**Hand-over after the visit to the state railway's spares depot**

They want a counterbalance forklift that drives itself between dock and racking. A driver must be able to sit in and take over. They buy by framework tender, open to other public warehouses: 150 trucks a year.

**Work**
- 3,000 kg at 500 mm load centre to 3.3 m of lift, 2,500 kg to 4.5 m, 2,000 kg to 6 m.
- Travel 2.5 m/s with the load low. Lift 0.25 m/s laden.
- Short dock ramps of 10%, laden.
- Six hours between charges at a mean 5 kW, on their 80 V chargers.

**Site**
- Doors are 3.5 m high. Under a mezzanine of the same height, the forks must reach 1.5 m.
- Overall width at most 1.7 m, everything included.
- Outer turning radius at most 2.4 m, forks not counted.
- Goods lift: empty truck at most 6,000 kg.
- Indoors, 5 to 40 °C, smooth concrete.
- Pallets 800 x 1,200 and 1,000 x 1,200. Their attachments hook onto an ISO 2328 class 3A fork carrier.

**Tender conditions**
- ISO 3691-4 (driverless trucks), ISO 22915-2 (stability), ISO 6055 (overhead guard).
- Wheel and steering bearings in standard sizes, for ten years of spares.
- Depot staff change the battery with another fork truck, without a crane.

**Money and maker**
- Bid price at most €140,000. New tooling at most €80,000 in all.
- The maker is a lift-truck builder that cuts, welds and machines heavy plate. It has no press shop, and its foundry pours no piece above 800 kg.

## Design

**What the load asks of the truck**

The fork face lies 425 mm ahead of the drive axle, so the rated load acts at 925 mm: 3.0 t x 0.925 m = 2.8 t m. I estimate 2.6 t on the rear axle when empty. Over a 1,690 mm wheelbase that gives 4.4 t m. The margin must come from weight placed far back, because the goods lift stops me at 6,000 kg. The battery therefore carries ballast too, and weighs 930 kg.

**Six metres of lift under a 3.5 m door**

With a two-stage mast, the carriage would climb 3,000 mm within its own stage. Its upper roller starts at 730 mm and has a radius of 66 mm, so the rail would end at about 3,800 mm. That fails the door. Three stages give 1,750 + 2 x 2,125 = 6,000 mm and close to 3,125 mm.

A central ram lifts the carriage by the first 1,750 mm through chains, without raising the stages. This answers the mezzanine. Two rams behind the outer rails then push the middle stage, and chains pull the inner one. One valve section feeds all three rams; the central one needs less pressure and moves first.

The rails are S355 channel, 160 x 42 mm with 14 mm walls. Four flats welded to the two moving stages give the head rollers their track. A special rolled section would save that welding but tie 150 trucks a year to mill orders, so the price aim decides for channel. Foot rollers enter through gates drilled in the front flanges.

**Forces on the mast**

- Central ram, 80 mm bore: 5,027 mm² x 16 MPa / 2 = 40 kN at the forks. Load and carriage need about 33 kN.
- Main pair, 56 mm bore: 4,926 mm² x 16 MPa = 79 kN. Load and carriage need 2 x 33 = 66 kN; with the stages I estimate 73 kN.
- Tilt, two 80/35 cylinders: 130 kN x 0.393 m, the shortest lever, = 51 kN m at full forward tilt. The load needs 29.4 x 0.89 = 26 kN m upright, and about 36 kN m forward at the end of free lift with the mast's own weight.
- Side shift, 50/25: 23.5 kN. The load's moment puts about 49 kN on each bearing strip; friction there and on the top pad comes to about 15 kN.

The tilt cylinders pull on lugs outside the outer rails and twist them. A 30 x 35 mm rib backs each rail from its hanger to the middle tie. Two 12 mm webs hang the central ram's seat from the tie above, because the ram stands ahead of the seat's welds.

A 19 cm³ pump gives about 38 l/min, which is 0.25 m/s at the forks. The rams take 15 l from a 28 l tank.

**Turning inside 2.4 m**

A single steered rear wheel would turn tightly, but would carry 2,600 kg on a tyre rated at 1,900 kg. I use two 200/50-10 tyres on a rocking beam. With an inner lock of 60° the tail would sweep about 2.6 m. At 90° the turning centre lies 390 mm from the centreline, and the rear scanner bracket sweeps 2.09 m. The beam sits above the tyres, so they can swing beneath it.

At that lock the inner front wheel must run backwards. A differential would push both wheels the same way and fight the turn, so each front wheel has its own motor.

The 85/60 steering cylinder gives 19 kN, 22 kN at its relief pressure. Near straight ahead, at a standstill, I estimate 25.5 kN x 0.4 x 0.104 m / 0.074 m = 14 kN. The lever changes towards lock, so that case is to be tested.

**Two drive units**

Each motor gives 28 N m rated and 90 N m peak. A 21:105 gear stage and a planetary of 18 and 72 teeth each reduce by 5, so 25:1 in all. The wheel gets 660 N m rated and 2,150 N m peak. On a 10% ramp at 8,500 kg, slope and rolling drag take about 9.6 kN: 9.6 x 0.29 / 2 = 1.4 kN m a wheel. The 80 N m brake holds 2.0 kN m at each wheel; the ramp asks 1.2.

Drive hubs and kingpins share taper roller bearing 30214. The rear hubs use 30210.

**A counterweight the foundry can pour**

A solid counterweight would pass 800 kg. I split it into a grey iron shell, about 400 kg, around five flame-cut steel slabs. The slabs weigh (3 x 0.209 + 2 x 0.202) m² x 0.1 m x 7,850 = 810 kg and are welded to the frame. The shell draws toward the rear with at least 1.5° of draft over one core, and hangs on four M24 bolts.

**The battery leaves sideways**

Lifting it upward means removing seat and hood, and a crane. Instead it slides out to the right on two rails, through a 20 mm portal that keeps the bulkheads tied together. Four M16 bolts hold it by a foot that ends flush with its underside and stands on a 10 mm sill; a foot that hung 10 mm lower, down to the floor, would catch on the table that receives the battery. Its 80 V x 460 Ah = 36.8 kWh lasts 7.4 h at 5 kW.

**Cut, turned and formed at 150 a year**

Frame, guard and mast are laser- or flame-cut plate and sawn or bent sections, drilled in jigs and welded. Pivot seats are bored in line after welding. Hubs, pins and spindles are turned; gears are hobbed or broached.

The hood measures 1,148 x 848 mm, and an injection mould for it would eat much of the tooling money. Hood, tail insert and dashboard covers are vacuum-formed ASA, with draft and round edges. Only the column shroud and armrest console get injection moulds; the oil tank is rotationally moulded. Motors, pumps, cylinders, forks, tyres, seat and sensors are bought.

**Seeing all round within 1.7 m**

A roof lidar navigates. Safety scanners sit on the tail and on both wheel covers. Each side bracket stands 112 mm outside the 1,300 mm body, which the width limit allows.

**Cables and hoses**

Controllers and contactors sit on the 30 mm rear bulkhead, which takes their heat. Motor cables cross above the battery; roof cables run inside the guard posts. The steering pump is fed ahead of the contactors, so the truck steers while it stops. Mast hoses run over plastic sheaves of 59 mm tread radius; the DN12 hose asks 50 mm. The right lift hose runs through a stirrup of round bar under the axle tie, which carries it 35 mm above the traction motor. Without it the hose would rest on the motor's case at full back tilt, where heat and rubbing could burst it. It slides in the stirrup, because the mast draws hose out as it leans forward; this is to be tried through the whole tilt.

**Assembly and service**

Weld and paint the frame, then fit hydraulics and controllers. Bolt on the bench-built drive units, hang the steer axle, then add wheels and counterweight. Nest the mast stages through their gates and pin the mast on. Forks, battery, panels and sensors follow. A window in the left bay wall reaches fuses and contactors; a floor hatch reaches the oil filler.

**Check against the brief**

- Load chart: to be tested. Upright, I estimate tipping at slopes of 9.4, 10.8 and 12.2% at its three points; the standard asks 4%. Its sideways and travelling slopes are still to be worked out.
- Lift 6,000 mm: met. Forks at 1.5 m under 3.5 m: met, 1,750 mm.
- Door: met, 3,125 mm upright and about 3,140 mm at the worst tilt.
- Width: met, 1,524 mm over the scanner brackets. Turning radius: met, 2.09 m.
- Mass: 5,000 kg is the estimate. The pieces add up nearer 5,500 kg, still under 6,000. To be weighed.
- Travel: met, 3,000 / 25 = 120 turns a minute of a 0.29 m wheel give 3.6 m/s against 2.5. Lift speed: 0.25 m/s only equals the need, before pump leakage; the pump speed that makes up for it within the motor's 12 kW is to be worked out. Ramp: met at peak torque; motor heating to be tested.
- Six hours: met with a new battery, which gives 30 of its 36.8 kWh; once age leaves it under 82% of that, it falls short. Whether the depot then replaces it, or wants a larger one from the start, is to be asked. Their chargers: 80 V fits, but whether they can charge LiFePO4 and fit its plug isn't shown; the depot must name their type, and chargers or battery change if they can't.
- Driver's place: met, with seat, steering wheel, pedals and levers. 5 to 40 °C: oil heat in repeated lifting to be tested.
- Pallets: met, forks set from 350 to 950 mm over the outside. Class 3A carrier: height and edges met, 508 mm with 21.5 mm lips. A notch in the middle of the upper edge, 19 mm wide and 16 mm deep like those for the forks, locates their attachments, which could slide sideways without it; its size is to be checked against ISO 2328 and tested with them. The pallet camera, 34 mm proud of the apron, and the fork stops on its edge must come off before an attachment goes on.
- ISO 6055: widest roof opening 150 mm, exactly the limit, which leaves nothing for welding tolerance: the slats must be set closer. Headroom most likely falls short: the slats lie about 910 mm above the unloaded cushion, but 903 mm is asked above the seat index point, which lies near the driver's hip joint, above the cushion. The guard must rise or the seat sink; how far follows once the seat's maker gives that point. Impact to be tested. ISO 3691-4: to be tested.
- Standard bearings: met, 30214 and 30210. 800 kg casting limit: met, about 400 kg.
- Battery change without a crane: to be tested. The battery slides out level, onto a table on the other truck's forks. We supply that table, with a winch that hauls both ways, an end stop and hooks that tie it to the portal, so that 930 kg can't drop between the trucks; it adds to the price.
- Price and tooling: not costed; parts, work and moulds must be priced against €140,000 and €80,000 before the bid. Channel rails, vacuum-formed covers and the slab-filled counterweight serve them.

Trade-offs I accept:
- Full forward tilt with a high load leaves too little stability. Above 2,500 kg the safety controller allows only 2° forward from the end of free lift; above 3.3 m it holds every load to 2° forward and 5° back.
- Above 500 mm of lift, travel drops to 0.3 m/s.

Not accepted, to change before release:
- The front tyres have almost no reserve at full load. The load puts 3,000 x 2,615 / 1,690 = 4,640 kg on the front axle and the truck about 2,900, so each tyre carries some 3,770 kg of its 3,800. A full load whose own centre lies 10 mm aside uses that up, and the shift's encoder can't see it. The truck needs front tyres with a higher rating, or less weight on that axle. With the load shifted 100 mm sideways, one tyre would carry about 4,060 kg, which is over its rating; with 2,600 kg it is about 3,710. Above 2,600 kg the safety controller therefore holds the side shift at centre, and lets a load that was picked up off centre only down; the truck then lines up by steering. The shift's encoder reports through the pallet camera, so with the camera off for an attachment the controller lifts 2,600 kg at most, attachment included.
- Leaning forward loads the front tyres further. At 6° at the end of free lift a full load moves about 0.2 m ahead, which adds 3,000 x 0.2 / 1,690 = 0.36 t to the axle and brings each tyre to some 3,950 kg. The safety controller therefore limits forward tilt by load, height and side shift, so that no front tyre carries more than 3,800 kg; a full load is set down with the mast all but upright.
- The outer rails miss their margin: an estimated 284 MPa against 355, still to be tested. They need stiffening flats that bring this down to 355 / 1.5 = 237 MPa. Where the flats go and how thick they are has to be worked out from the point where bending, twist and roller pressure add up to the most. The added weight eats into the front tyres' reserve, so each front wheel must be weighed at full load with the flats on and the mast forward.

The model that follows has neither these flats, nor the relief for the front tyres, nor the closer roof slats, nor the added headroom, nor the battery table yet. All five hold up its release.

design.py (build123d, millimetres) builds the pieces and their assembly, and ends with product, the parts list, where each made piece names the folder of its shop programs. Its other words: bodies: what moves as one, the first standing still; joins: how the copies of a body hold; joints: a tree, each at 0 in the pose drawn; stops: copies that meet at the end of a range; loops: pins that close a linkage; couples: gears, screws, belts and cables; rolls: how it runs on the floor; cables: drawn only; order: each copy with the way it comes from, and how far; show: about six seconds of the product at work; along: threaded on before the wire is fixed; carries: the load of its use; yearly: how many are made in a year; spec: the ratings, loads, sizes and flows of such a product; drives: what moves each axis; tools: tool points with their payload; tolerances: datums, sizes and fits that matter, by piece. Part 1 of 7:

FILE: design.py
"""Driverless 3 t counterbalance forklift. x: the truck's right, y: forward, z: up; the datum lies on the floor under the drive axle."""
import functools
import math
from dataclasses import dataclass

from build123d import *


# ---- Main sizes. Outlines list their corners as (u, v) or (u, v, radius).
WHEELBASE = 1690
FRONT_R, REAR_R = 290, 228
BODY_X = 588
DECK_Z = 160
TILT_Y = 35  # mast pivot ahead of the axle
TILT_FORWARD, TILT_BACK = 6, 12
MAIN_STROKE, FREE_LIFT, SHIFT = 2125, 1750, 100  # 6000 of lift in all
STEER_STROKE, ROCK = 86, 2.5
FORK_Z = 25

# ---- Frame
BAY_REAR, BAY_FRONT = -1370, -560
REAR_WALL_T, FRONT_WALL_T, BAY_FLOOR_T = 30, 15, 15
TAIL_Y, NOSE_Y = BAY_REAR - REAR_WALL_T, BAY_FRONT + FRONT_WALL_T
WAIST_Z, WAIST_LEAN = 880, 5
REAR_WALL = [(BODY_X, DECK_Z), (BODY_X, 870), (560, 975)]
FRONT_WALL = [(BODY_X, DECK_Z), (BODY_X, 870), (580, 924)]
REAR_WALL_WAYS = [(0, 482), (0, 318), (-495, 800), (495, 860), (0, 400)]  # cable and hose ways
FRONT_WALL_WAYS = [(-140, 400), (215, 390), (0, 400), (200, 690), (-450, 440), (450, 440), (468, 800)]
WAY_D, CHEEK_WAY, COWL_WAY_AT = 60, (-320, 568), (100, 170)
CHEEK_X, CHEEK_T = 300, 25
CHEEK_OUT = CHEEK_X + CHEEK_T
FLOOR_Z, FLOOR_T = 740, 5
CHEEK = [(NOSE_Y, 145), (-300, 145), (-260, 125), (-50, 125, 30), (100, FRONT_R, 55), (-20, 560), (-130, FLOOR_Z), (NOSE_Y, FLOOR_Z)]
TIE_HOLES = [(-450, 400), (-60, 480), (-20, 180), (-200, 600)]  # for cable ties
TILT_ANCHOR, TILT_LUG = (-450, 615), (150, 725)
TILT_FACE_X, TILT_EYE_W, TILT_PIN_D = 355, 39, 40
BELLY_Z, BELLY_T, SHELF_Z, SHELF_T = 145, 10, 435, 6
TAIL_Z, TAIL_T = 720, 80
TAIL_END = -1800
TAIL_PLATE = [(460, TAIL_Y), (460, -1720, 60), (380, TAIL_END)]
SLAB_T, SLAB_END = 100, -1655
SLAB = [(460, TAIL_Y - 12, 20), (460, SLAB_END, 20), (110, SLAB_END), (110, -1590, 20)]
LOW_SLAB_Z = TAIL_Z - 2 * SLAB_T
LOW_SLAB = [(520, TAIL_Y), (520, -1595, 40)]
TAIL_RIB = [(TAIL_Y, 180), (TAIL_Y, LOW_SLAB_Z), (-1580, LOW_SLAB_Z), (-1580, 480), (-1440, 180)]
FENDER_Z, FENDER_R, FENDER_T, FENDER_SWEEP, SKIRT_Z = 300, 322, 4, 113, 120
COVER_X, COVER_T = 645, 5
WHEEL_COVER = [(-326, SKIRT_Z), (280, SKIRT_Z, 10), (280, 250, 120), (240, 360, 200), (158, 455, 40), (140, 600, 20), (40, 626, 150), (-326, 626, 326)]
COVER_SCREW_R, COVER_SCREW_ANGLES = 306, (76, 112, 146, 176)
STEP_Z, SCANNER_LEAD_Z, COVER_WAY = 530, 175, (180, 208)
RAIL_YS = (-1110, -755)  # battery rails
BAY_WALL_X, BAY_WALL_T, PORTAL_T = 535, 10, 20  # the bay's side members
BAY_WALL = [(BAY_REAR, DECK_Z), (BAY_FRONT, DECK_Z), (BAY_FRONT, 915), (-630, 1010, 40), (-1290, 1050, 40), (BAY_REAR, 970)]
GUIDE_W, GUIDE_T, GUIDE_PLAY, BATTERY_STOP_T, BATTERY_STOP_ZS = 20, 25, 3, 20, (192, 860)
AXLE_TIE_Y, AXLE_TIE_W, AXLE_TIE_T, AXLE_TIE_ZS = -150, 120, 25, (125, 460)
STEP_WALL_X, STEP_WALL_Y, STEP_WALL_T = -434, -262, 6

# ---- Overhead guard; (y, distance up the leaning side plane)
GUARD_X, GUARD_LEAN, TUBE_W, TUBE_WALL = 610, 5, 50, 4
POST, POST_DEPTH, POST_BEND = [(-1480, 905), (-1625, 1425), (-1482, 2198)], 110, 600
PILLAR, PILLAR_DEPTH, PILLAR_BEND = [(-50, 634), (-500, 2140), (-760, 2178), (-945, 2178)], 60, 200
CRANE_GAP, POST_OUTLETS = 120, [(20, -78), (-24, -515), (-24, -672)]
SLAT_YS, SLAT_T, SLAT_Z = (-1490, -1345, -1210, -1085, -925, -775), 10, (2150, 2195)  # ISO 6055: no opening is wider than 150
ROOF_Z, ROOF_T = 2200, 5
COWL_T, DASH_T, FOOTWELL_T = 6, 3, 6
COWL_TOP, POD_TOP, POD_X = 640, 735, 205
PEDESTAL_Y, PEDESTAL_W, PEDESTAL_H = -1490, 100, 100
LIDAR_BOX = (140, 170, 98)
LAMP_X, LAMP_Y, LAMP_H = 388, -1478, 48

# ---- Counterweight; rows of (z, half width, y of the rear face)
WEIGHT_Y = -1480  # a shell round steel slabs
WEIGHT_ROWS = [(130, 597, -1924), (250, 597, -1916), (370, 597, -1919), (490, 597, -1921), (610, 597, -1922), (730, 597, -1919), (840, 595, -1908), (950, 588, -1888), (1050, 576, -1870),
               (1110, 562, -1860), (1150, 528, -1832), (1178, 455, -1775), (1196, 330, -1700)]
WEIGHT_ROOM = [(110, 550, -1869), (240, 550, -1874), (370, 550, -1877), (490, 550, -1879), (610, 550, -1880), (730, 550, -1877), (840, 548, -1866), (950, 543, -1846), (1040, 534, -1829),
               (1095, 520, -1818), (1125, 485, -1790), (1145, 420, -1742), (1156, 320, -1690)]
WEIGHT_FULLNESS, WEIGHT_FOOT = 3.1, 150
WEIGHT_LEDGE, LEDGE_Z = [(620, -1960), (620, -1600), (330, -1715, 400)], 1172
KEEL_HALF, KEEL_Y, KEEL_ZS = 190, -1933, (305, 655)
WEIGHT_SHOULDER = [(-1440, 1005), (-1585, 1052), (-1650, 1280), (-1440, 1280)]
WHEEL_WELL = [(0, 60), (296, 60), (296, 400, 190), (205, 515, 60), (120, 515), (114, 590, 10), (0, 590)]
TOW_SLOT = [(425, 716, 25), (400, 640, 45), (270, 598, 120), (150, 598, 40), (90, 640, 40)]
TOW_FLOOR, WEIGHT_SEAT_T = -1855, 25
TAIL_EYE = [(300, 1050, 900), (556, 1008, 30), (546, 925, 50), (380, 842, 300)]
TAIL_FACE = [(598, -262), (500, -72, 170), (340, -2, 260)]
TAIL_FACE_AT, TAIL_FACE_LEAN, TAIL_FLOOR, INSERT_RIM, INSERT_T = (0, -1872, 950), 12, -1680, -1681, 3

# ---- Panels
DOOR_T, SKIN_T = 3, 2
DOOR = [(-1473, DECK_Z), (-528, DECK_Z), (-500, 338, 300), (-508, 740, 300), (-570, 925), (-1300, 968, 100), (-1473, 1016)]
DOOR_SKIN = [(-1473, DECK_Z), (-534, DECK_Z), (-510, 334, 10), (-790, 343, 70), (-1150, 662, 12), (-546, 603, 8), (-565, 754, 30), (-1300, 968), (-1473, 1016)]
DOOR_RIB, DOOR_RIB_T = [(-522, 322), (-795, 331, 80), (-880, 406), (-815, 294, 110), (-527, 284)], 3
HINGE_X, HINGE_Y, HINGE_ZS, HINGE_D, HINGE_L = 598, -1468, (324, 812), 20, 120
LOCK_Y, LOCK_Z = -528, 627
HOOD_AT, HOOD_SLOPE, HOOD_T = (0, -972, 955), 3.5, 4.2
HOOD_SIZE, CROWN_SIZE = (1148, 848, 130), (930, 770, 170)
BRIDGE_T = 8
ENCLOSURE_AT, ENCLOSURE_SIZE = (0, -1712, 1615), (856, 260, 127)
DISPLAY_AT, DISPLAY_SIZE = (348, -810, 1698), (340, 235, 70)
DISPLAY_WAY_X, DISPLAY_WAY_D = 120, 24
SWIVEL_X, SWIVEL_Y = 455, -510
SEAT_X, ARM_X = -130, 275
FLOOR_WAYS = [(110, -170), (SEAT_X, -230)]
WHEEL_AT, COLUMN_LEAN = (SEAT_X, -525, 1545), 25

# ---- Drive units; z runs outward along the axle from the cheek, x toward the motor
STAGE_MODULE, PINION_TEETH, GEAR_TEETH = 2, 21, 105
PLANET_MODULE, SUN_TEETH, PLANET_TEETH, RING_TEETH = 2.5, 18, 27, 72
SPLINE_MODULE, SPLINE_TEETH, BACKLASH = 2, 19, 0.12
MOTOR_OFFSET = STAGE_MODULE * (PINION_TEETH + GEAR_TEETH) / 2
PLANET_ORBIT = PLANET_MODULE * (SUN_TEETH + PLANET_TEETH) / 2
CASE_Z, CASE_FLOOR_Z, RING_Z, PLANET_Z, SPINDLE_Z = 20, 54, 72, 84, 122
RING_D, RING_CIRCLE = 232, 206
HUB_Z, HUB_L, HUB_FLANGE_Z, FRONT_BOLT_CIRCLE = 168, 114, 223, 210
FRONT_CONES = (182, 262)
FRONT_TYRE_Z, FRONT_TYRE_W, FRONT_RIM_D, FRONT_FLANGE_H = 76, 225, 305, 28  # rim 8.00G-12
RIM_WALL, RIM_INSET, RIM_FLANGE_T, GUTTER = 12, 6, 8, (8, 14, 6)  # the gutter: its lip, width and depth
MOTOR_D, MOTOR_L, BRAKE_L = 200, 215, 66
DRIVE_BOLTS_AT = [(x, s * y) for x, y in ((262, 40), (222, 105), (95, 128)) for s in (1, -1)]
CASE_SCREWS_AT, NOSE_SCREWS_AT = [(-119, 0), (-84, 84), (-84, -84), (0, 119), (0, -119), (60, 103), (60, -103), (-45, 110), (-45, -110), (-110, -45)], [(166, 0), (108, 65), (108, -65)]
CASE_DOWELS_AT, OIL_HOLES = [(-110, 45), (136, -43)], [(0, 72), (0, -72), (-72, 0)]
UNIT_DOWELS_AT, UNIT_DOWEL_D = [(165, 124), (165, -124)], 12
PLATE_SEAT, CASE_SEAT, DRIVE_CUP_SEAT, STEER_CUP_SEAT = 51.98, 61.98, 124.94, 89.95  # housing bores that grip the outer rings
# Taper roller bearings, from their data sheets: bore, outside, width, cone width, cup width, cone's corner, roller, its lean, apex, apex to roller
BEARING_30214, BEARING_30210 = (70, 125, 26.25, 24, 21, 2, 12.9, 14.144, -179.922, 199.5), (50, 90, 21.75, 20, 17, 1.5, 9.4, 14.12, -127.99, 143.474)
RACEWAY_ANGLE, ROLLERS = 15.996, 20

# ---- Steer axle
KINGPIN_X, HEAD_Z, KNUCKLE_T, LEG_X = 390, 510, 40, 365
ARM_R, ARM_ANGLE, ROD_Y, ROD_HALF, ROD_Z = 81, -74, -58, 298, 534
ARM_END = (ARM_R * math.cos(math.radians(ARM_ANGLE)), ARM_R * math.sin(math.radians(ARM_ANGLE)))
LINK_RUN = (KINGPIN_X + ARM_END[0] - ROD_HALF, ARM_END[1] - ROD_Y)
LINK_L, LINK_T, EYE_T, LINK_PIN_D = math.hypot(*LINK_RUN), 8, 20, 20
LINK_SPAN = EYE_T + 2 * LINK_T + 1  # a link above and one below each eye
STEER_BORE, STEER_ROD_D, STEER_BARREL_HALF = 85, 60, 128
STEER_FOOT_X, STEER_FOOT_W, STEER_FOOT_T, STEER_FOOT_TOP = 108, 36, 35, 675
KINGPIN_D, KINGPIN_SEAT, STUB_SEAT = 70, 66, 60
STUB_COLLAR, KINGPIN_COLLAR, CONE_SPAN = 35, 62, 90
BEAM_Z, BEAM_H, BEAM_W, BOSS_D, KINGPIN_BOSS_D = 579, 100, 80, 116, 156
PIVOT_Z = BEAM_Z + BEAM_H / 2
TRUNNION_Y, TRUNNION_T, TRUNNION_BOLT_X = 62, 40, 62
REAR_TYRE_Z, REAR_TYRE_W, REAR_RIM_D, REAR_FLANGE_H = 10, 190, 254, 22  # rim 6.50F-10
REAR_BOLT_CIRCLE, TREAD_BLOCKS = 155, 20

RAIL_DEPTH, RAIL_FLANGE, RAIL_WALL = 160, 42, 14
MAST_X, MAST_Y, NEST, STAGGER = 315, 110, 45, 15
RAIL_L, RAIL_FEET = (2990, 3000, 2970), (110, 110, 150)
TOP_ROLLER_Z, FOOT_ROLLER_Z, CARRIAGE_ROLLER_Z = (2900, 3050), (None, 190, 230), (250, 730)
ROLLER_W, LOAD_ROLLER_D = 26, RAIL_DEPTH - 2 * RAIL_WALL - 0.3
ROLLER_STUB_D, ROLLER_COLLAR, THRUST_PAD_D, THRUST_PAD_Z, SIDE_PLAY = 50, 3, 36, 20, 1
GATE_Z, GATE_D, GATE_DEPTH, GATE_PITCH, TRACK_L = (2760, 2910), 50, RAIL_WALL + 0.3, 22, 2550  # a stage's foot rollers enter through gates in the front flanges
RAM_X, RAM_Y, RAM_FOOT, RAM_D, RAM_CLAMP_Z, RAM_BRACKET_T = 255, 45, 435, 68, 2600, 8
HANGER_X, HANGER_T = 258, 40
HANGER = [(MAST_Y, 165), (MAST_Y, 410), (5, 410), (-14, FRONT_R, 150), (10, 165)]
MID_TIE_Z, MID_TIE_T, HEAD_TIE_Z, HEAD_TIE_T, CROWN_Z = 1150, 60, 2700, 40, 3060
RAIL_RIB_T, RAIL_RIB_DEPTH, RAIL_RIB_FOOT = 30, 35, 24
HEAD_TUBE_AT, HEAD_TUBE_D, HEAD_GUARD_T = (-92, 3072), 70, 40
SHEAVE_R, SHEAVE_W, CHAIN_D = 65, 40, 18
MAIN_SHEAVE, FREE_SHEAVE = (170, 27, 2950), (85, 205, 1240)
MAIN_HOSE_X, FREE_HOSE_X, HOSE_D, LUG_PITCH = 114, 125.3, 12, 56
HOSE_GUIDE_Y, HOSE_GUIDE_D, LIFT_HOSE_D = 25, 40, 20
HOSE_LOOP_Z = 365  # the corner of the right main lift hose's loop
ANCHOR_RISE, ANCHOR_L, HEAD_ANCHOR_L = 22, 115, 150  # each chain anchor can be set 14 up or down
INNER_TIE_Z, INNER_TIE_T, FREE_RAM_D = 880, 60, 90
TIE_WEB_X, TIE_WEB_T, TIE_WEB_YS = 52, 12, (114, 230, 200)  # its rear edge, and its front edge at foot and top
ENCODER_BOX_AT, ENCODER_BOX = (385, 238, 820), (140, 100, 265)

# ---- Carriage and forks: ISO 2328 class 3A
BAR_Y, BAR_T, BAR_HALF = 319, 30, 330
LOWER_BAR, UPPER_BAR, PAD_T, STRIP_T = (155, 245), (420, 540), 6, 1
ROLLER_PLATE_X, ROLLER_PLATE_T = 155, 25
ROLLER_PLATE = [(160, 182), (BAR_Y, 182), (BAR_Y, 285), (348, 285), (348, 365), (BAR_Y, 365), (BAR_Y, 515), (295, 515), (280, 790, 30), (160, 790, 30)]
SHIFT_AT = (324, 325)
SHIFT_HOSE_LOOPS = [[(128, 291, 135), (-130, 291, 135), (-130, 291, 225), (-130, 315, 296.5)],
                    [(143, 216, 236), (143, 216, 175), (138, 312, 175), (138, 312, 297.5)]]  # corners on the way to the base and the rod port
APRON_Y, APRON_T, APRON_X, APRON_Z, APRON_H = 350, 30, 573, FORK_Z + 76, 508
APRON_TOP = APRON_Z + APRON_H
FORK_X, FORK_W, FORK_T, FORK_L, FORK_H, HOOK_W = 200, 100, 45, 920, 640, 80
FORK_TAPER, FORK_TIP, FORK_PLAY = 400, 15, 2
LIP_T, LIP_ANGLE, LIP_H, NOTCH_W = 21.5, 20, 16, 19  # the apron's upper and lower edge
SHIFTER_HOOK_W, HOOK_X = 100, 170
TIP_SENSOR_AT, TIP_POCKET, LEAD_GROOVE, LATCH_Y = (800, 33), 13, 5, -14
FORK_NOTCHES, LATCH_LIFT = (125, FORK_X, 275, 350, 425), 15
BACKREST_TOP, BACKREST_RAIL_Z, BACKREST_T, BACKREST_W = 1160, 750, 12, 50
STAY_X, WIRE_Z = 380, 1125

# ---- Bought units inside
BATTERY_AT, BATTERY_SIZE = (20, -932, 170), (1021, 525, 740)
CONTROLLER_XS, CONTROLLER_Z = (-60, 170, 400), 660
TANK_AT, TANK_SIZE = (-85, -423.5, SHELF_Z + SHELF_T), (340, 226, 240)
TANK_NOSE = (215, 58)  # its reach over the drive motors, and the height of its underside
TANK_WALL, TANK_PORTS, PORT_D, PORT_FLANGE_D = 5, [(-110, -52), (100, 52), (100, -52)], 36, 70  # filler, suction, return
HATCH_AT, HATCH_D = (TANK_AT[0] + TANK_PORTS[0][0], TANK_AT[1] + TANK_PORTS[0][1]), 110
PUMP_AT = (0, -420, 265)
BOARD_SIZE, BOARD_HOLES = (100, 70), [(x, y) for x in (-44, 44) for y in (-29, 29)]


# ---- Drawing aids
CUT, KEEP = Mode.SUBTRACT, Mode.INTERSECT
SIDES = {"right": 1, "left": -1}


def tan(degrees):
    return math.tan(math.radians(degrees))


def polar(r, degrees, centre=(0, 0)):
    return centre[0] + r * math.cos(math.radians(degrees)), centre[1] + r * math.sin(math.radians(degrees))


def circle_of(d, count, first=0, centre=(0, 0)):
    return [polar(d / 2, first + 360 * k / count, centre) for k in range(count)]


def grid(us, vs):
    return [(u, v) for u in us for v in vs]


def both(half):
    """An outline from its half at +u."""
    return [*half, *[(-p[0], *p[1:]) for p in reversed(half)]]


def side(x):
    return Plane.YZ.offset(x)


def cross(y):
    return Plane.XZ.offset(-y)


def level(z):
    return Plane.XY.offset(z)


def path(corners, closed=False):
    """Lines through the corners, with an arc at each that has a radius."""
    points, stops = [Vector(*c[:2]) for c in corners], []
    for k, (p, c) in enumerate(zip(points, corners)):
        if len(c) > 2 and c[2] > 0 and (closed or 0 < k < len(points) - 1):
            a, b = (points[k - 1] - p).normalized(), (points[(k + 1) % len(points)] - p).normalized()
            half = math.radians(a.get_angle(b)) / 2
            stops.append((p + a * c[2] / math.tan(half), p + (a + b).normalized() * (c[2] / math.sin(half) - c[2]), p + b * c[2] / math.tan(half)))
        else:
            stops.append((p,))
    edges = []
    for k, stop in enumerate(stops):
        if len(stop) == 3:
            edges.append(Edge.make_three_point_arc(*stop))
        if (closed or k < len(stops) - 1) and (stop[-1] - (ahead := stops[(k + 1) % len(stops)][0])).length > 1e-6:
            edges.append(Edge.make_line(stop[-1], ahead))
    return Wire(edges)


def shifted(corners, by, closed=False):
    """The same corners, moved to the left of their direction."""
    points, out = [Vector(*c[:2]) for c in corners], []
    for k, (p, c) in enumerate(zip(points, corners)):
        a = (p - points[k - 1] if closed or k else points[1] - p).normalized()
        b = (points[(k + 1) % len(points)] - p).normalized() if closed or k < len(points) - 1 else a
        q = p + Vector(0, 0, 1).cross(a + b) * by / (1 + a.dot(b))
        out.append((q.X, q.Y, c[2] - math.copysign(1, a.cross(b).Z) * by) if len(c) > 2 else (q.X, q.Y))
    return out


def upright(wire):
    face = Face(wire)
    return face if face.normal_at().Z > 0 else -face


class Outline(BaseSketchObject):
    def __init__(self, corners, mode=Mode.ADD):
        super().__init__(upright(path(corners, True)), mode=mode)


class Panel(Outline):
    def __init__(self, u0, u1, v0, v1, r=0, mode=Mode.ADD):
        super().__init__([(u0, v0, r), (u1, v0, r), (u1, v1, r), (u0, v1, r)], mode)


class Strip(Outline):
    """The section of a bent sheet: the metal lies left of the corners; r is the inside radius."""

    def __init__(self, corners, t, r, mode=Mode.ADD):
        middle = shifted(corners, t / 2)
        middle = [middle[0], *[(*p, r + t / 2) for p in middle[1:-1]], middle[-1]]
        super().__init__(shifted(middle, -t / 2) + shifted(middle, t / 2)[::-1], mode)


class Pear(BaseSketchObject):
    """Two circles, one at the origin and one along u, with their tangents."""

    def __init__(self, r0, r1, apart, rotation=0, mode=Mode.ADD):
        a, far = math.degrees(math.acos((r0 - r1) / apart)), (apart, 0)
        edges = [Edge.make_three_point_arc(polar(r0, a), (-r0, 0), polar(r0, -a)), Edge.make_line(polar(r0, -a), polar(r1, -a, far)),
                 Edge.make_three_point_arc(polar(r1, -a, far), (apart + r1, 0), polar(r1, a, far)), Edge.make_line(polar(r1, a, far), polar(r0, a))]
        super().__init__(Face(Wire(edges)), rotation, mode=mode)


def tooth_points(module, teeth, thin=BACKLASH, tip=1.0, root=1.25):
    """20 degree involute teeth, the first on +u."""
    pitch = module * teeth / 2
    base, low, high = pitch * math.cos(math.radians(20)), pitch - root * module, pitch + tip * module
    involute = lambda r: math.tan(math.acos(min(base / r, 1))) - math.acos(min(base / r, 1))
    start = max(base, low)
    radii = [low] * (low < base) + [start + (high - start) * f for f in (0, 0.25, 0.6, 1)]
    flank = [(r, math.degrees((math.pi * module / 2 - thin) / (2 * pitch) + involute(pitch) - involute(r))) for r in radii]
    return [polar(r, 360 * k / teeth + s * a) for k in range(teeth) for s in (-1, 1) for r, a in flank[::-s]]


class Block(BasePartObject):
    def __init__(self, x0, x1, y0, y1, z0, z1, r=0, mode=Mode.ADD):
        box = Solid.make_box(x1 - x0, y1 - y0, z1 - z0, Plane((x0, y0, z0)))
        super().__init__(box.fillet(r, box.edges()) if r else box, mode=mode)


class Round(BasePartObject):
    """A cylinder between two points, or two heights on z."""

    def __init__(self, d, start, end, mode=Mode.ADD):
        a, b = (Vector(0, 0, p) if isinstance(p, (int, float)) else Vector(p) for p in (start, end))
        super().__init__(Solid.make_cylinder(d / 2, (b - a).length, Plane(a, z_dir=b - a)), mode=mode)


def chamfered(section):
    points, corners = [Vector(c[0] / 2, c[1]) for c in section], []
    for k, (p, c) in enumerate(zip(points, section)):
        corners += [p + (q - p).normalized() * c[2] for q in (points[k - 1], points[(k + 1) % len(points)])] if len(c) > 2 else [p]
    return [(round(2 * p.X, 4), round(p.Y, 4)) for p in corners]


class Turned(BasePartObject):
    """A section of (diameter, z) or (diameter, z, chamfer), revolved about z."""

    def __init__(self, section, mode=Mode.ADD):
        super().__init__(Solid.revolve(Face(Wire.make_polygon([(d / 2, 0, z) for d, z in chamfered(section)])), 360, Axis.Z), mode=mode)


def holes(d, *centres):
    with Locations(*centres):
        Circle(d / 2, mode=CUT)


def tube_section(w, h, wall, r):
    RectangleRounded(w, h, r)
    RectangleRounded(w - 2 * wall, h - 2 * wall, r - wall, mode=CUT)


# ---- Frames of the sub-assemblies
HOME, FLIP = Location(), Rot(180, 0, 0)
GUARD = {n: Plane((s * GUARD_X, 0, 0), (0, 1, 0), (1, 0, s * tan(GUARD_LEAN))).location for n, s in SIDES.items()}
DRIVE = {n: Plane((s * CHEEK_OUT, 0, FRONT_R), (0, -1, 0), (s, 0, 0)).location for n, s in SIDES.items()}
AXLE = Pos(0, -WHEELBASE, 0)
STUB = {n: Plane((s * (LEG_X + STUB_COLLAR), -WHEELBASE, REAR_R), (0, -1, 0), (s, 0, 0)).location for n, s in SIDES.items()}
KING = {n: AXLE * Pos(s * KINGPIN_X, 0, HEAD_Z + KINGPIN_COLLAR) for n, s in SIDES.items()}
PIVOT = {n: Plane((s * HANGER_X, TILT_Y, FRONT_R), (0, 1, 0), (-s, 0, 0)).location for n, s in SIDES.items()}
HOOD = Pos(HOOD_AT) * Rot(-HOOD_SLOPE, 0, 0)
UP_GUARD = math.cos(math.radians(GUARD_LEAN))


def along_guard(a, b, behind=0):
    """The plane across the truck through two corners of a guard tube; it faces the rear."""
    return Plane((0, a[0], a[1] * UP_GUARD), (1, 0, 0), (0, -(b[1] - a[1]) * UP_GUARD, b[0] - a[0])).offset(behind)


def between_tubes(plane, v, t=0):
    """The corner of a plate, t thick on that plane, that meets the inside of the guard at v."""
    z = max(plane.from_local_coords((0, v, w)).Z for w in (0, t))
    return GUARD_X - z * tan(GUARD_LEAN) - TUBE_W / 2 / UP_GUARD, v


COWL_PLANE = along_guard(*PILLAR[:2], behind=17)
COWL = COWL_PLANE.location
ENCLOSURE_PLANE = Plane(ENCLOSURE_AT, (1, 0, 0), along_guard(*POST[1:]).z_dir).offset(-ENCLOSURE_SIZE[2])
ENCLOSURE = ENCLOSURE_PLANE.location
DISPLAY = Plane(DISPLAY_AT, (1, 0, 0), (0, -1, 0)).location
COLUMN = Pos(WHEEL_AT) * Rot(COLUMN_LEAN, 0, 0)
ARMREST = HOOD * Pos(ARM_X, -70, CROWN_SIZE[2])
BRIDGE_WAYS = ARMREST * Pos(0, 0, -HOOD_T), HOOD * Pos(SEAT_X, 0, CROWN_SIZE[2] - HOOD_T)
CONSOLE = ARMREST * Pos(0, 220, 216)
LIDAR = Pos(0, PEDESTAL_Y + 15, ROOF_Z + PEDESTAL_H + 4)
TAIL_PLANE = Plane(TAIL_FACE_AT, (1, 0, 0), (0, -1, tan(TAIL_FACE_LEAN)))
SCANNER = {"rear": Plane((0, KEEL_Y, 150), (1, 0, 0), (0, -1, 0)).location,
           **{n: Plane((s * (COVER_X + COVER_T), 180, 128), (0, s, 0), (s, 0, 0)).location for n, s in SIDES.items()}}
LAMP = {n: Plane((s * LAMP_X, LAMP_Y, ROOF_Z + LAMP_H), (0, s, 0), (s, 0, 0)).location for n, s in SIDES.items()}
APRON = cross(APRON_Y).location
FORK = {n: Pos(s * FORK_X, APRON_Y + APRON_T, FORK_Z) for n, s in SIDES.items()}
TILT_RUN = Vector(0, TILT_LUG[0] - TILT_ANCHOR[0], TILT_LUG[1] - TILT_ANCHOR[1])
TILT_X = TILT_FACE_X + 0.5 + TILT_EYE_W / 2
TILT = {n: Plane((s * TILT_X, *TILT_ANCHOR), (1, 0, 0), TILT_RUN).location for n, s in SIDES.items()}
CAMERA = [Pos(345, -1105, ROOF_Z) * Rot(0, 0, 90), *[Plane((x, PEDESTAL_Y - PEDESTAL_W / 2, ROOF_Z + z), (-1, 0, 0), (0, -1, 0)).location for x, z in ((-24, 45), (24, 60))]]


def stage_x(stage):
    """The back of a mast stage's web: 0 outer, 1 middle, 2 inner."""
    return MAST_X - NEST * stage


def stage_y(stage):
    return MAST_Y + STAGGER * stage


# ---- Screwed joints
PITCH = {3: 0.5, 4: 0.7, 5: 0.8, 6: 1, 8: 1.25, 10: 1.5, 12: 1.75, 16: 2, 20: 2.5, 24: 3}
CLEAR = {3: 3.4, 4: 4.5, 5: 5.5, 6: 6.6, 8: 9, 10: 11, 12: 13.5, 16: 17.5, 20: 22, 24: 26}
HEX_HEAD = {8: (13, 5.3), 10: (16, 6.4), 12: (18, 7.5), 16: (24, 10), 20: (30, 12.5), 24: (36, 15)}
CAP_HEAD = {3: 5.5, 4: 7, 5: 8.5, 6: 10, 8: 13, 10: 16, 12: 18, 16: 24, 20: 30}
BUTTON_HEAD = {3: 5.7, 4: 7.6, 5: 9.5, 6: 10.5, 8: 14}
HEX, CAP, BUTTON, SUNK = "ISO4017", "ISO4762", "ISO7380", "ISO10642"


@dataclass(frozen=True)
class Screws:
    """Like screws whose heads bear on a plane; out = -1 puts the heads behind it. grip is the thickness that they clamp."""
    standard: str
    d: int
    length: float
    grip: float
    plane: Plane
    centres: list
    out: int = 1

    def places(self, *frames):
        return [f * self.plane.location * Pos(*c) * (FLIP if self.out < 0 else HOME) for f in frames or [HOME] for c in self.centres]

    def threads(self, *frames):
        return [thread(self.d, (p * Pos(0, 0, -self.grip)).position, (p * Pos(0, 0, -self.length - 2 * PITCH[self.d])).position) for p in self.places(*frames)]


def thread(d, start, end, male=False, pitch=None):
    start, end = ((0, 0, p) if isinstance(p, (int, float)) else p for p in (start, end))
    return {"male": male, "d": d, "pitch": pitch or PITCH[d], "from": list(start), "to": list(end)}


def clearance(s, *frames, d=None):
    """The screws' clearance holes, countersunk where the heads need it."""
    d = d or CLEAR[s.d]
    mouth = [(2.25 * s.d, 0), (d, (d - 2.25 * s.d) / 2)] if s.standard == SUNK else [(d, 0)]
    with Locations(*s.places(*frames)):
        Turned([(0, 0), *mouth, (d, -s.grip), (0, -s.grip)], mode=CUT)


def tapped(s, *frames, through=None):
    """The screws' threads: through that thickness, or blind with the tap drill's run-out."""
    floor, core = -s.length - 2 * PITCH[s.d], round(s.d - PITCH[s.d] + 0.01, 1)
    drilled = floor - 2 * PITCH[s.d]
    end = [(s.d, -s.grip - through), (0, -s.grip - through)] if through else [(s.d, floor), (core, floor), (core, drilled), (0, drilled - 0.3 * core)]
    with Locations(*s.places(*frames)):
        Turned([(0, -s.grip), (s.d, -s.grip), *end], mode=CUT)


DRIVE_BOLTS = Screws(HEX, 20, 45, CASE_Z, level(CASE_Z), DRIVE_BOLTS_AT)
MOTOR_SCREWS = Screws(SUNK, 8, 35, CASE_Z, level(CASE_Z), circle_of(130, 4, 45, (MOTOR_OFFSET, 0)))
CASE_SCREWS = Screws(SUNK, 8, 35, CASE_Z, level(0), CASE_SCREWS_AT, -1)
NOSE_SCREWS = Screws(CAP, 8, 70, RING_Z - CASE_Z, level(RING_Z), NOSE_SCREWS_AT)
RING_SCREWS = Screws(CAP, 10, 85, 68, level(140), circle_of(RING_CIRCLE, 8, 22.5))
OIL_PLUGS = [Plane((*polar(129, a), 42), (0, 0, 1), (*polar(1, a), 0)).location for a in (75, -75)]
RING_DOWELS_AT = circle_of(RING_CIRCLE, 2)
HALF_SHAFT_SCREWS = Screws(CAP, 12, 35, 14, level(HUB_Z + HUB_L + 14), circle_of(147, 8))
FRONT_WHEEL_BOLTS = Screws(HEX, 16, 30, 12, level(HUB_FLANGE_Z + 12), circle_of(FRONT_BOLT_CIRCLE, 6))
BRAKE_SCREWS = Screws(CAP, 8, 70, 56, level(-MOTOR_L - 56), circle_of(145, 3), -1)
REAR_WHEEL_BOLTS = Screws(HEX, 12, 25, 10, level(81), circle_of(REAR_BOLT_CIRCLE, 6))
STEER_CYLINDER_BOLTS = Screws(HEX, 16, 60, STEER_FOOT_T, cross(-BEAM_W / 2 - STEER_FOOT_T), grid((-STEER_FOOT_X, STEER_FOOT_X), (605, 655)))
TRUNNION_BOLTS = Screws(HEX, 20, 110, TAIL_T, level(TAIL_Z + TAIL_T), grid((-TRUNNION_BOLT_X, TRUNNION_BOLT_X), (0,)))
TRUNNIONS = [AXLE * Pos(0, s * TRUNNION_Y, 0) for s in (1, -1)]
LOW_WEIGHT_BOLTS = Screws(HEX, 24, 60, WEIGHT_SEAT_T + 6, cross(TOW_FLOOR - 6), grid((-325, 325), (672,)))
HIGH_WEIGHT_BOLTS = Screws(HEX, 24, 60, WEIGHT_SEAT_T, cross(TAIL_FLOOR), grid((-240, 240), (950,)))
SHROUD_T, COVER_WASHER_T = 3, 1.6
INSERT_SCREWS = Screws(BUTTON, 6, 16, INSERT_T + COVER_WASHER_T, TAIL_PLANE.offset(14 + COVER_WASHER_T), grid((-70, 70), (-55,)))
COVER_SCREWS = Screws(BUTTON, 8, 16, COVER_T, side(COVER_T), [polar(COVER_SCREW_R, a, (0, FENDER_Z)) for a in COVER_SCREW_ANGLES])
PANEL_SCREWS = Screws(BUTTON, 6, 16, DOOR_T + SKIN_T, side(-BODY_X - DOOR_T - SKIN_T), grid((BAY_REAR - REAR_WALL_T / 2,), (220, 800)) + grid((BAY_FRONT + FRONT_WALL_T / 2,), (200, 262)), -1)
CAM_SCREW = Screws(BUTTON, 5, 8, 0.2, level(-22.2), [(0, 0)], -1)
FLOOR_SCREWS = Screws(BUTTON, 8, 20, FLOOR_T, level(FLOOR_Z + FLOOR_T), grid((CHEEK_T / 2,), (-490, -220)))
CHEEKS = [Pos(CHEEK_X, 0, 0), Pos(-CHEEK_OUT, 0, 0)]
PIVOT_SCREWS = Screws(CAP, 8, 25, 10, level(10), circle_of(68, 3))
TILT_PINS = {n: Pos(s * (TILT_FACE_X + TILT_EYE_W + 1), *TILT_LUG) * Rot(0, 90 * s, 0) for n, s in SIDES.items()}
TILT_PIN_L, ANCHOR_PIN_L = TILT_FACE_X + TILT_EYE_W + 1 - MAST_X, TILT_FACE_X + TILT_EYE_W + 1.3 - CHEEK_X
TILT_PIN_BOLT = Screws(HEX, 12, 100, TILT_PIN_L + 8, level(8), [(0, 0)])
RAM_FOOT_SCREWS = Screws(CAP, 10, 40, 25, level(-25), [(-18, 0)], -1)
RAMS = {n: Pos(s * RAM_X, RAM_Y, RAM_FOOT) * Rot(0, 0, 90 - 90 * s) for n, s in SIDES.items()}
RAM_HEAD_BOLTS = Screws(HEX, 16, 80, 50, level(CROWN_Z - RAM_FOOT + 50), [(0, 0)])
SHIFT_BASE_BOLT = Screws(HEX, 16, 45, ROLLER_PLATE_T, side(-ROLLER_PLATE_X - ROLLER_PLATE_T), [SHIFT_AT], -1)
SHIFT_ROD_BOLT = Screws(HEX, 16, 45, 25, side(325), [SHIFT_AT])
PAD_SCREWS = Screws(SUNK, 6, 16, PAD_T, level(UPPER_BAR[1] + PAD_T), grid((-300, 0, 300), (BAR_Y + BAR_T / 2,)))
WIRE_POST_SCREWS = Screws(SUNK, 8, 40, BAR_T, cross(BAR_Y + BAR_T), grid((225, 275), (UPPER_BAR[0] + 16,)), -1)
BACKREST_BOLTS = [Screws(HEX, 12, 35, BACKREST_T, side(s * (APRON_X + BACKREST_T)), grid((APRON_Y + APRON_T / 2,), (300, 560)), s) for s in (1, -1)]
PALLET_CAMERA_SCREWS = Screws(CAP, 6, 45, 34, cross(APRON_Y + APRON_T + 34), grid((-55, 55), (200,)), -1)
TIP_SENSOR_SCREWS = Screws(CAP, 4, 16, 8, level(8), grid((-14, 14), (0,)))
TIP_SENSOR = {n: Plane((s * (TIP_POCKET - FORK_W / 2), *TIP_SENSOR_AT), (0, -1, 0), (-s, 0, 0)).location for n, s in SIDES.items()}
FORK_STOP_SCREWS = Screws(CAP, 12, 16, 0, level(APRON_TOP), [(s * (FORK_NOTCHES[k] + way * (HOOK_W + CAP_HEAD[12]) / 2), APRON_Y + APRON_T - 11) for k, way in ((0, -1), (-1, 1)) for s in (1, -1)])
ENCODER_SCREWS = Screws(CAP, 6, 16, 4, level(-4), grid((-35, 35), (0,)), -1)
INCLINOMETER_SCREWS = Screws(CAP, 6, 30, 20, level(20), grid((-30, 30), (0,)))
INCLINOMETER = Pos(0, 25, MID_TIE_Z + MID_TIE_T)
BATTERY_BOLTS = Screws(HEX, 16, 45, 30, level(20), grid((BATTERY_SIZE[0] / 2 + 28,), (-230, -80, 80, 230)))
CONTROLLER_SCREWS = Screws(CAP, 8, 30, 15, level(15), grid((-92, 92), (-125, 125)))
CONTROLLERS = [Plane((x, BAY_REAR, CONTROLLER_Z), (-1, 0, 0), (0, 1, 0)).location for x in CONTROLLER_XS]
BOX_SCREWS = Screws(CAP, 8, 20, 6, level(6), grid((-85, 85), (-50, 50)))
CONTACTOR, SAFETY_CONTACTOR, FUSE_BOX, CONVERTER, MONITOR = BAY_UNITS = [Plane((-360, BAY_REAR, 840 - 140 * k), (-1, 0, 0), (0, 1, 0)).location for k in range(5)]
HORN = Plane((-410, NOSE_Y, 290), (-1, 0, 0), (0, 1, 0)).location
HORN_SCREWS = Screws(CAP, 6, 25, FRONT_WALL_T, level(-FRONT_WALL_T), grid((-25, 25), (0,)), -1)
STEER_PUMP = Pos(60, -1283, DECK_Z)
VALVES = Plane((195, NOSE_Y, 560), (-1, 0, 0), (0, 1, 0)).location
SENSOR_PORT = Screws(HEX, 12, 12, 0, Plane((0, 60, 45), (1, 0, 0), (0, 1, 0)), [(-52, 0)])
PUMP_MOTOR_BOLTS = Screws(HEX, 10, 20, 10, level(-100), grid((-150, 40), (-108, 108)))
PUMP_BOLTS = Screws(CAP, 10, 30, 14, side(104), grid((-53, 53), (0,)))  # SAE A two-bolt flange
STRAP_SCREWS = Screws(CAP, 6, 10, 2, level(2), grid((-TANK_SIZE[0] / 2 - 22, TANK_SIZE[0] / 2 + 22), (0,)))
PORT_SCREWS, PORT_PILOT = Screws("TAPPING", 4.2, 16, 5, level(5), circle_of(56, 3, 60)), 3
SEAT_SCREWS = Screws(CAP, 8, 20, 6 + HOOD_T, level(CROWN_SIZE[2] + 6), grid((SEAT_X - 255, SEAT_X + 255), (-120, 200)))
ARMREST_SCREWS = Screws(CAP, 8, 20, 6 + HOOD_T, level(6), grid((-48, 48), (-70, 70)))
CONSOLE_SCREWS = Screws(BUTTON, 5, 20, 4, level(-4), grid((-40, 40), (20, 100)), -1)
ARM_PAD_SCREWS = Screws(CAP, 6, 16, 4, level(-4), grid((-42, 42), (-150,)), -1)
DASH_SCREWS = Screws(BUTTON, 6, 10, DASH_T, level(DASH_T), grid((-114, 114), (0,)))
DASHES = [COWL * Pos(x, COWL_TOP - 78, 0) for x in (-345, 75)]
POD_SCREWS = Screws(BUTTON, 6, 10, DASH_T, level(DASH_T), grid((-90, 90), (-112, 112)))
POD = COWL * Pos(333, POD_TOP - 123, 0)
COLUMN_BOLTS = [Screws(HEX, 10, 25, 8, side(s * 38), grid((0,), (-590, -510)), s) for s in (1, -1)]
SHROUD_SCREWS = Screws(BUTTON, 6, 16, SHROUD_T + COVER_WASHER_T, cross(-62 - COVER_WASHER_T), grid((0,), (-380, -200)))
STEERING_WHEEL_SCREW = Screws(CAP, 8, 25, 10, level(-20), [(0, 0)])
PEDAL_SCREWS = Screws(CAP, 5, 12, 6, level(6), grid((-42, 42), (-30,)))
PEDALS = [Pos(x, -270, FLOOR_Z + FLOOR_T) for x in (40, 190)]
MODULE_SCREWS = Screws(CAP, 3, 6, 3, level(3), grid((-40, 40), (-80, 80)))
COMPUTER, SAFETY, SWITCH, TERMINALS = MODULES = [Pos(x, 0, 0) for x in (-265, -105, 120, 10)]
MODULE_H, SOCKET_DEPTH, SOCKETS, MONITOR_SOCKETS = 55, 12, [(u, v) for v in (-40, 0, 40) for u in (-28, 0, 28)], grid((-52, -26, 0, 26, 52), (-22, 22))
BOARD = Pos(270, 0, 8)
BOARD_SCREWS = Screws(CAP, 3, 6, 1.6, level(1.6), BOARD_HOLES)
LID_Z, LID_GAP, LID_T, LID_PIVOT = ENCLOSURE_SIZE[2], 2, 3, (-1, 10.5)
LID_TOP = LID_Z + LID_GAP + LID_T
LATCH_SCREW = Screws(BUTTON, 4, 8, 0.2, level(-19.2), [(0, 0)], -1)
LID_HINGE_SCREWS = Screws(BUTTON, 3, 8, 5, level(5), grid((-16, 16), (-9,)))
LID_LEAF_SCREWS = Screws(BUTTON, 3, 8, 3, level(8), grid((-16, 16), (18,)))
LID_HINGES = [Pos(x, -108, LID_Z) for x in (-272, 272)]
LID_LOCKS_AT = [(300, 78), (-300, 78)]
SCANNER_BRACKET_SCREWS = Screws(CAP, 5, 12, 4, level(4), grid((-30, 30), (112,)))
SCANNER_SCREWS = Screws(BUTTON, 5, 12, 4, cross(0), grid((-25, 25), (55,)))
LIDAR_SCREWS = Screws(BUTTON, 4, 8, 3, level(LIDAR_BOX[2] + 3), circle_of(104, 4, 45, (0, -30)))
CAMERA_SCREWS = Screws(CAP, 4, 10, 5, level(5), grid((0,), (-34, 34)))
DISPLAY_SCREWS = [Screws(BUTTON, 3, 6, 2, cross(s * DISPLAY_SIZE[1] / 2), grid((-120, 120), (-50,)), -s) for s in (1, -1)]
SCREEN_SCREWS = Screws(BUTTON, 4, 8, 2, level(0), grid((-118, 52), (-52, 52)))


# ---- Frame
def make_bay_floor():
    with BuildPart() as floor:
        with BuildSketch(level(DECK_Z)):
            Panel(-BODY_X + 2, BODY_X - 2, TAIL_Y, NOSE_Y)
            holes(30, (0, -620))  # drain
        extrude(amount=-BAY_FLOOR_T)
        tapped(BATTERY_BOLTS, Pos(BATTERY_AT), through=BAY_FLOOR_T)
        tapped(BOX_SCREWS, STEER_PUMP, through=BAY_FLOOR_T)
    return floor.part


def make_battery_rail():
    with BuildPart() as rail:
        with BuildSketch(Plane.YZ):
            Panel(-30, 30, 0, BATTERY_AT[2] - DECK_Z)
        extrude(amount=505, both=True)
    return rail.part


def make_battery_sill():
    """The battery's locking foot stands on it, level with the rails."""
    inner = BATTERY_AT[0] + BATTERY_SIZE[0] / 2
    with BuildPart() as sill:
        with BuildSketch(level(DECK_Z)):
            Panel(inner, inner + 50, BATTERY_AT[1] - 255, BATTERY_AT[1] + 255)
        extrude(amount=BATTERY_AT[2] - DECK_Z)
        clearance(BATTERY_BOLTS, Pos(BATTERY_AT))
    return sill.part


BATTERY_ROOM = BATTERY_SIZE[1] / 2 + GUIDE_PLAY


def make_battery_guide():
    with BuildPart() as guide:
        with BuildSketch():  # its nose leads the battery in
            Outline([(-520, 0), (440, 0), (520, GUIDE_W - 8), (520, GUIDE_W), (-520, GUIDE_W)])
        extrude(amount=GUIDE_T / 2, both=True)
    return guide.part


def make_battery_stop():
    """It cups the battery's far end; the lower one also lies over the tray's toe."""
    end = BATTERY_AT[0] - BATTERY_SIZE[0] / 2 - 0.5
    with BuildPart() as stop:
        with BuildSketch():
            half = [(BATTERY_ROOM + 32, -BAY_WALL_X), (BATTERY_ROOM + 32, end + 70, 8), (BATTERY_ROOM + 12, end + 70), (BATTERY_ROOM, end + 35), (BATTERY_ROOM, end, 3)]
            Outline([(x, y, *r) for y, x, *r in both(half)])
        extrude(amount=BATTERY_STOP_T)
    return stop.part


def make_bay_wall():
    with BuildPart() as wall:
        with BuildSketch(side(-BAY_WALL_X)):
            Outline(BAY_WALL)
            Panel(BAY_REAR + 25, -1185, 360, 840, 40, CUT)  # fuses and contactors are reached through here
        extrude(amount=-BAY_WALL_T)
    return wall.part


def make_bay_portal():
    with BuildPart() as portal:
        with BuildSketch(side(BAY_WALL_X)):
            Outline(BAY_WALL)
            Panel(-1255, -655, 0, 930, 40, CUT)  # the battery passes through here
        extrude(amount=PORTAL_T)
    return portal.part


def make_rear_bulkhead():
    with BuildPart() as wall:
        with BuildSketch(cross(BAY_REAR)):
            Outline(both(REAR_WALL))
            holes(WAY_D, *REAR_WALL_WAYS)
        extrude(amount=REAR_WALL_T)
        tapped(CONTROLLER_SCREWS, *CONTROLLERS)
        tapped(BOX_SCREWS, *BAY_UNITS)
        tapped(PANEL_SCREWS)
    return wall.part


def make_front_bulkhead():
    with BuildPart() as wall:
        with BuildSketch(cross(NOSE_Y)):
            Outline(both(FRONT_WALL))
            holes(WAY_D, *FRONT_WALL_WAYS)
            Panel(BODY_X - 34, BODY_X - 16, LOCK_Z - 12, LOCK_Z + 50, 3, CUT)  # the door lock's cam enters here
        extrude(amount=FRONT_WALL_T)
        tapped(BOX_SCREWS, VALVES, through=FRONT_WALL_T)
        clearance(HORN_SCREWS, HORN)
        tapped(PANEL_SCREWS)
    return wall.part


def make_cheek():
    with BuildPart() as cheek:
        with BuildSketch(Plane.YZ):
            Outline(CHEEK)
            holes(MOTOR_D + 16, (-MOTOR_OFFSET, FRONT_R))
            holes(55, (TILT_Y, FRONT_R))
            holes(20, *[(-x, FRONT_R + y) for x, y in DRIVE_BOLTS_AT])
            holes(UNIT_DOWEL_D, *[(-x, FRONT_R + y) for x, y in UNIT_DOWELS_AT])
            holes(WAY_D, CHEEK_WAY)
            holes(TILT_PIN_D, TILT_ANCHOR)
            holes(6.6, *TIE_HOLES)
        extrude(amount=CHEEK_T)
        tapped(FLOOR_SCREWS)
    return cheek.part


def make_axle_tie():
    """Above and below the motors, the pair takes the wheels' bending moment from cheek to cheek."""
    with BuildPart() as tie:
        with BuildSketch(Plane.YZ):
            Panel(-AXLE_TIE_W / 2, AXLE_TIE_W / 2, 0, AXLE_TIE_T)
        extrude(amount=CHEEK_X, both=True)
    return tie.part


def make_hose_stirrup():
    """It carries the right main lift hose over the traction motor, and lets it slide."""
    with BuildPart() as stirrup:
        with BuildSketch(Plane.XZ):
            Circle(4)
        sweep(path=path([(0, 0), (0, 39, 16), (40, 39, 16), (40, 0)]))
    return stirrup.part


def make_tilt_anchor():
    with BuildPart() as anchor:
        with BuildSketch():
            RectangleRounded(120, 100, 20)
            holes(TILT_PIN_D, (0, 0))
        extrude(amount=CHEEK_OUT - TILT_FACE_X)
    return anchor.part


def make_belly_plate():
    with BuildPart() as plate:
        with BuildSketch(level(BELLY_Z)):
            Panel(-CHEEK_X, CHEEK_X, NOSE_Y, -270)
        extrude(amount=BELLY_T)
        tapped(PUMP_MOTOR_BOLTS, Pos(PUMP_AT), through=BELLY_T)
    return plate.part


def make_tank_shelf():
    front = 2 * TANK_AT[1] - NOSE_Y
    with BuildPart() as shelf:
        with BuildSketch(side(-CHEEK_X)):
            Strip([(NOSE_Y, SHELF_Z + 50), (NOSE_Y, SHELF_Z), (front, SHELF_Z), (front, SHELF_Z + 50)], SHELF_T, SHELF_T)
        extrude(amount=425, dir=(1, 0, 0))
        tapped(STRAP_SCREWS, Pos(TANK_AT), through=SHELF_T)
    return shelf.part


def make_shelf_bracket():
    with BuildPart() as bracket:
        with BuildSketch(Plane.YZ):
            Outline([(NOSE_Y, SHELF_Z), (TANK_AT[1] + 70, SHELF_Z), (TANK_AT[1] + 70, SHELF_Z - 15), (NOSE_Y, SHELF_Z - 55)])
        extrude(amount=SHELF_T)
    return bracket.part

def make_tail_plate():
    with BuildPart() as plate:
        with BuildSketch(level(TAIL_Z)):
            Outline(both(TAIL_PLATE))
        extrude(amount=TAIL_T)
        clearance(TRUNNION_BOLTS, *TRUNNIONS)
    return plate.part


def make_tail_rib():
    with BuildPart() as rib:
        with BuildSketch(Plane.YZ):
            Outline(TAIL_RIB)
        extrude(amount=REAR_WALL_T / 2, both=True)
    return rib.part


def make_tow_plate():
    with BuildPart() as plate:
        with BuildSketch(cross(TAIL_END)):
            Outline(both([(362, 625, 15), (362, 720), (330, TAIL_Z + TAIL_T - 15, 15)]))
        extrude(amount=TAIL_END - TOW_FLOOR - WEIGHT_SEAT_T)
        tapped(LOW_WEIGHT_BOLTS, through=30)
    return plate.part


def make_rock_stop():
    with BuildPart() as stop:
        with BuildSketch():
            Rectangle(40, 60)
        extrude(amount=-round(TAIL_Z - BEAM_Z - BEAM_H - 220 * tan(ROCK) - 0.05, 1))
    return stop.part


def make_fender():
    with BuildPart() as fender:
        with BuildSketch(Plane.YZ):
            with BuildLine():
                for r in (FENDER_R, FENDER_R + FENDER_T):
                    CenterArc((0, FENDER_Z), r, 180, -FENDER_SWEEP)
                    Line((-r, FENDER_Z), (-r, SKIRT_Z))
                Line((-FENDER_R, SKIRT_Z), (-FENDER_R - FENDER_T, SKIRT_Z))
                Line(*[polar(r, 180 - FENDER_SWEEP, (0, FENDER_Z)) for r in (FENDER_R, FENDER_R + FENDER_T)])
            make_face()
        extrude(amount=COVER_X - CHEEK_OUT, dir=(1, 0, 0))
        with Locations(cross(-FENDER_R).location * Pos((COVER_X - CHEEK_OUT) / 2, SCANNER_LEAD_Z)):
            Round(20, 0, FENDER_T, CUT)
    return fender.part


def make_fender_flange():
    with BuildPart() as flange:
        with BuildSketch(Plane.YZ):
            with Locations((0, FENDER_Z)):
                Circle(FENDER_R)
                Circle(FENDER_R - 32, mode=CUT)
                Outline([(0, 0), polar(600, 180 - FENDER_SWEEP), (-600, 600), (-600, 0)], KEEP)
            holes(COVER_SCREWS.d, *COVER_SCREWS.centres)
        extrude(amount=8)
    return flange.part


def make_fender_strip():
    with BuildPart() as strip:
        with BuildSketch():
            Panel(-20, 20, -10, 0)
        extrude(amount=FENDER_Z - SKIRT_Z - 15)
    return strip.part


def make_wheel_cover():
    with BuildPart() as cover:
        with BuildSketch(Plane.YZ):
            Outline(WHEEL_COVER)
            holes(95, (15, FRONT_R))
            Outline([(-200, 290), (-125, 290), (-125, 440, 140), (22, 440), (22, 526), (-22, 526), (-28, 488), (-200, 470, 170)], CUT)  # inspection slot
            holes(CLEAR[8], *COVER_SCREWS.centres)
            holes(20, COVER_WAY)
        extrude(amount=COVER_T)
        tapped(SCANNER_BRACKET_SCREWS, Pos(-COVER_X, 0, 0) * SCANNER["right"], through=COVER_T)
    return cover.part


def make_step_side():
    with BuildPart() as plate:
        with BuildSketch(Plane.YZ):
            Panel(NOSE_Y, -220, DECK_Z, STEP_Z - 4)
            holes(2 * (FENDER_R + FENDER_T), (0, FENDER_Z))
            Panel(-FENDER_R - FENDER_T, 0, 0, FENDER_Z, mode=CUT)
            for k in range(5):  # louvre
                Panel(-492, -400 + 9 * k, 335 + 28 * k, 347 + 28 * k, 5, CUT)
        extrude(amount=4)
    return plate.part


def make_step_tread():
    with BuildPart() as tread:
        with BuildSketch(level(STEP_Z)):
            Panel(0, BODY_X - CHEEK_OUT, NOSE_Y, -math.sqrt((FENDER_R + FENDER_T) ** 2 - (STEP_Z - 4 - FENDER_Z) ** 2))
        extrude(amount=-4)
    return tread.part


def make_step_wall():
    """The inner side and the front of the driver's step; it keeps feet from the tilt cylinder."""
    with BuildPart() as wall:
        with BuildSketch(level(STEP_Z)):
            Strip([(-BODY_X, STEP_WALL_Y), (STEP_WALL_X, STEP_WALL_Y), (STEP_WALL_X, NOSE_Y)], STEP_WALL_T, STEP_WALL_T)
        extrude(amount=FLOOR_Z - STEP_Z)
        split(bisect_by=Plane(GUARD["left"]).offset(TUBE_W / 2 + FOOTWELL_T))
        Round(56, (STEP_WALL_X, *TILT_ANCHOR), (STEP_WALL_X + STEP_WALL_T, *TILT_ANCHOR), CUT)  # the anchor pin is drawn through here
    return wall.part
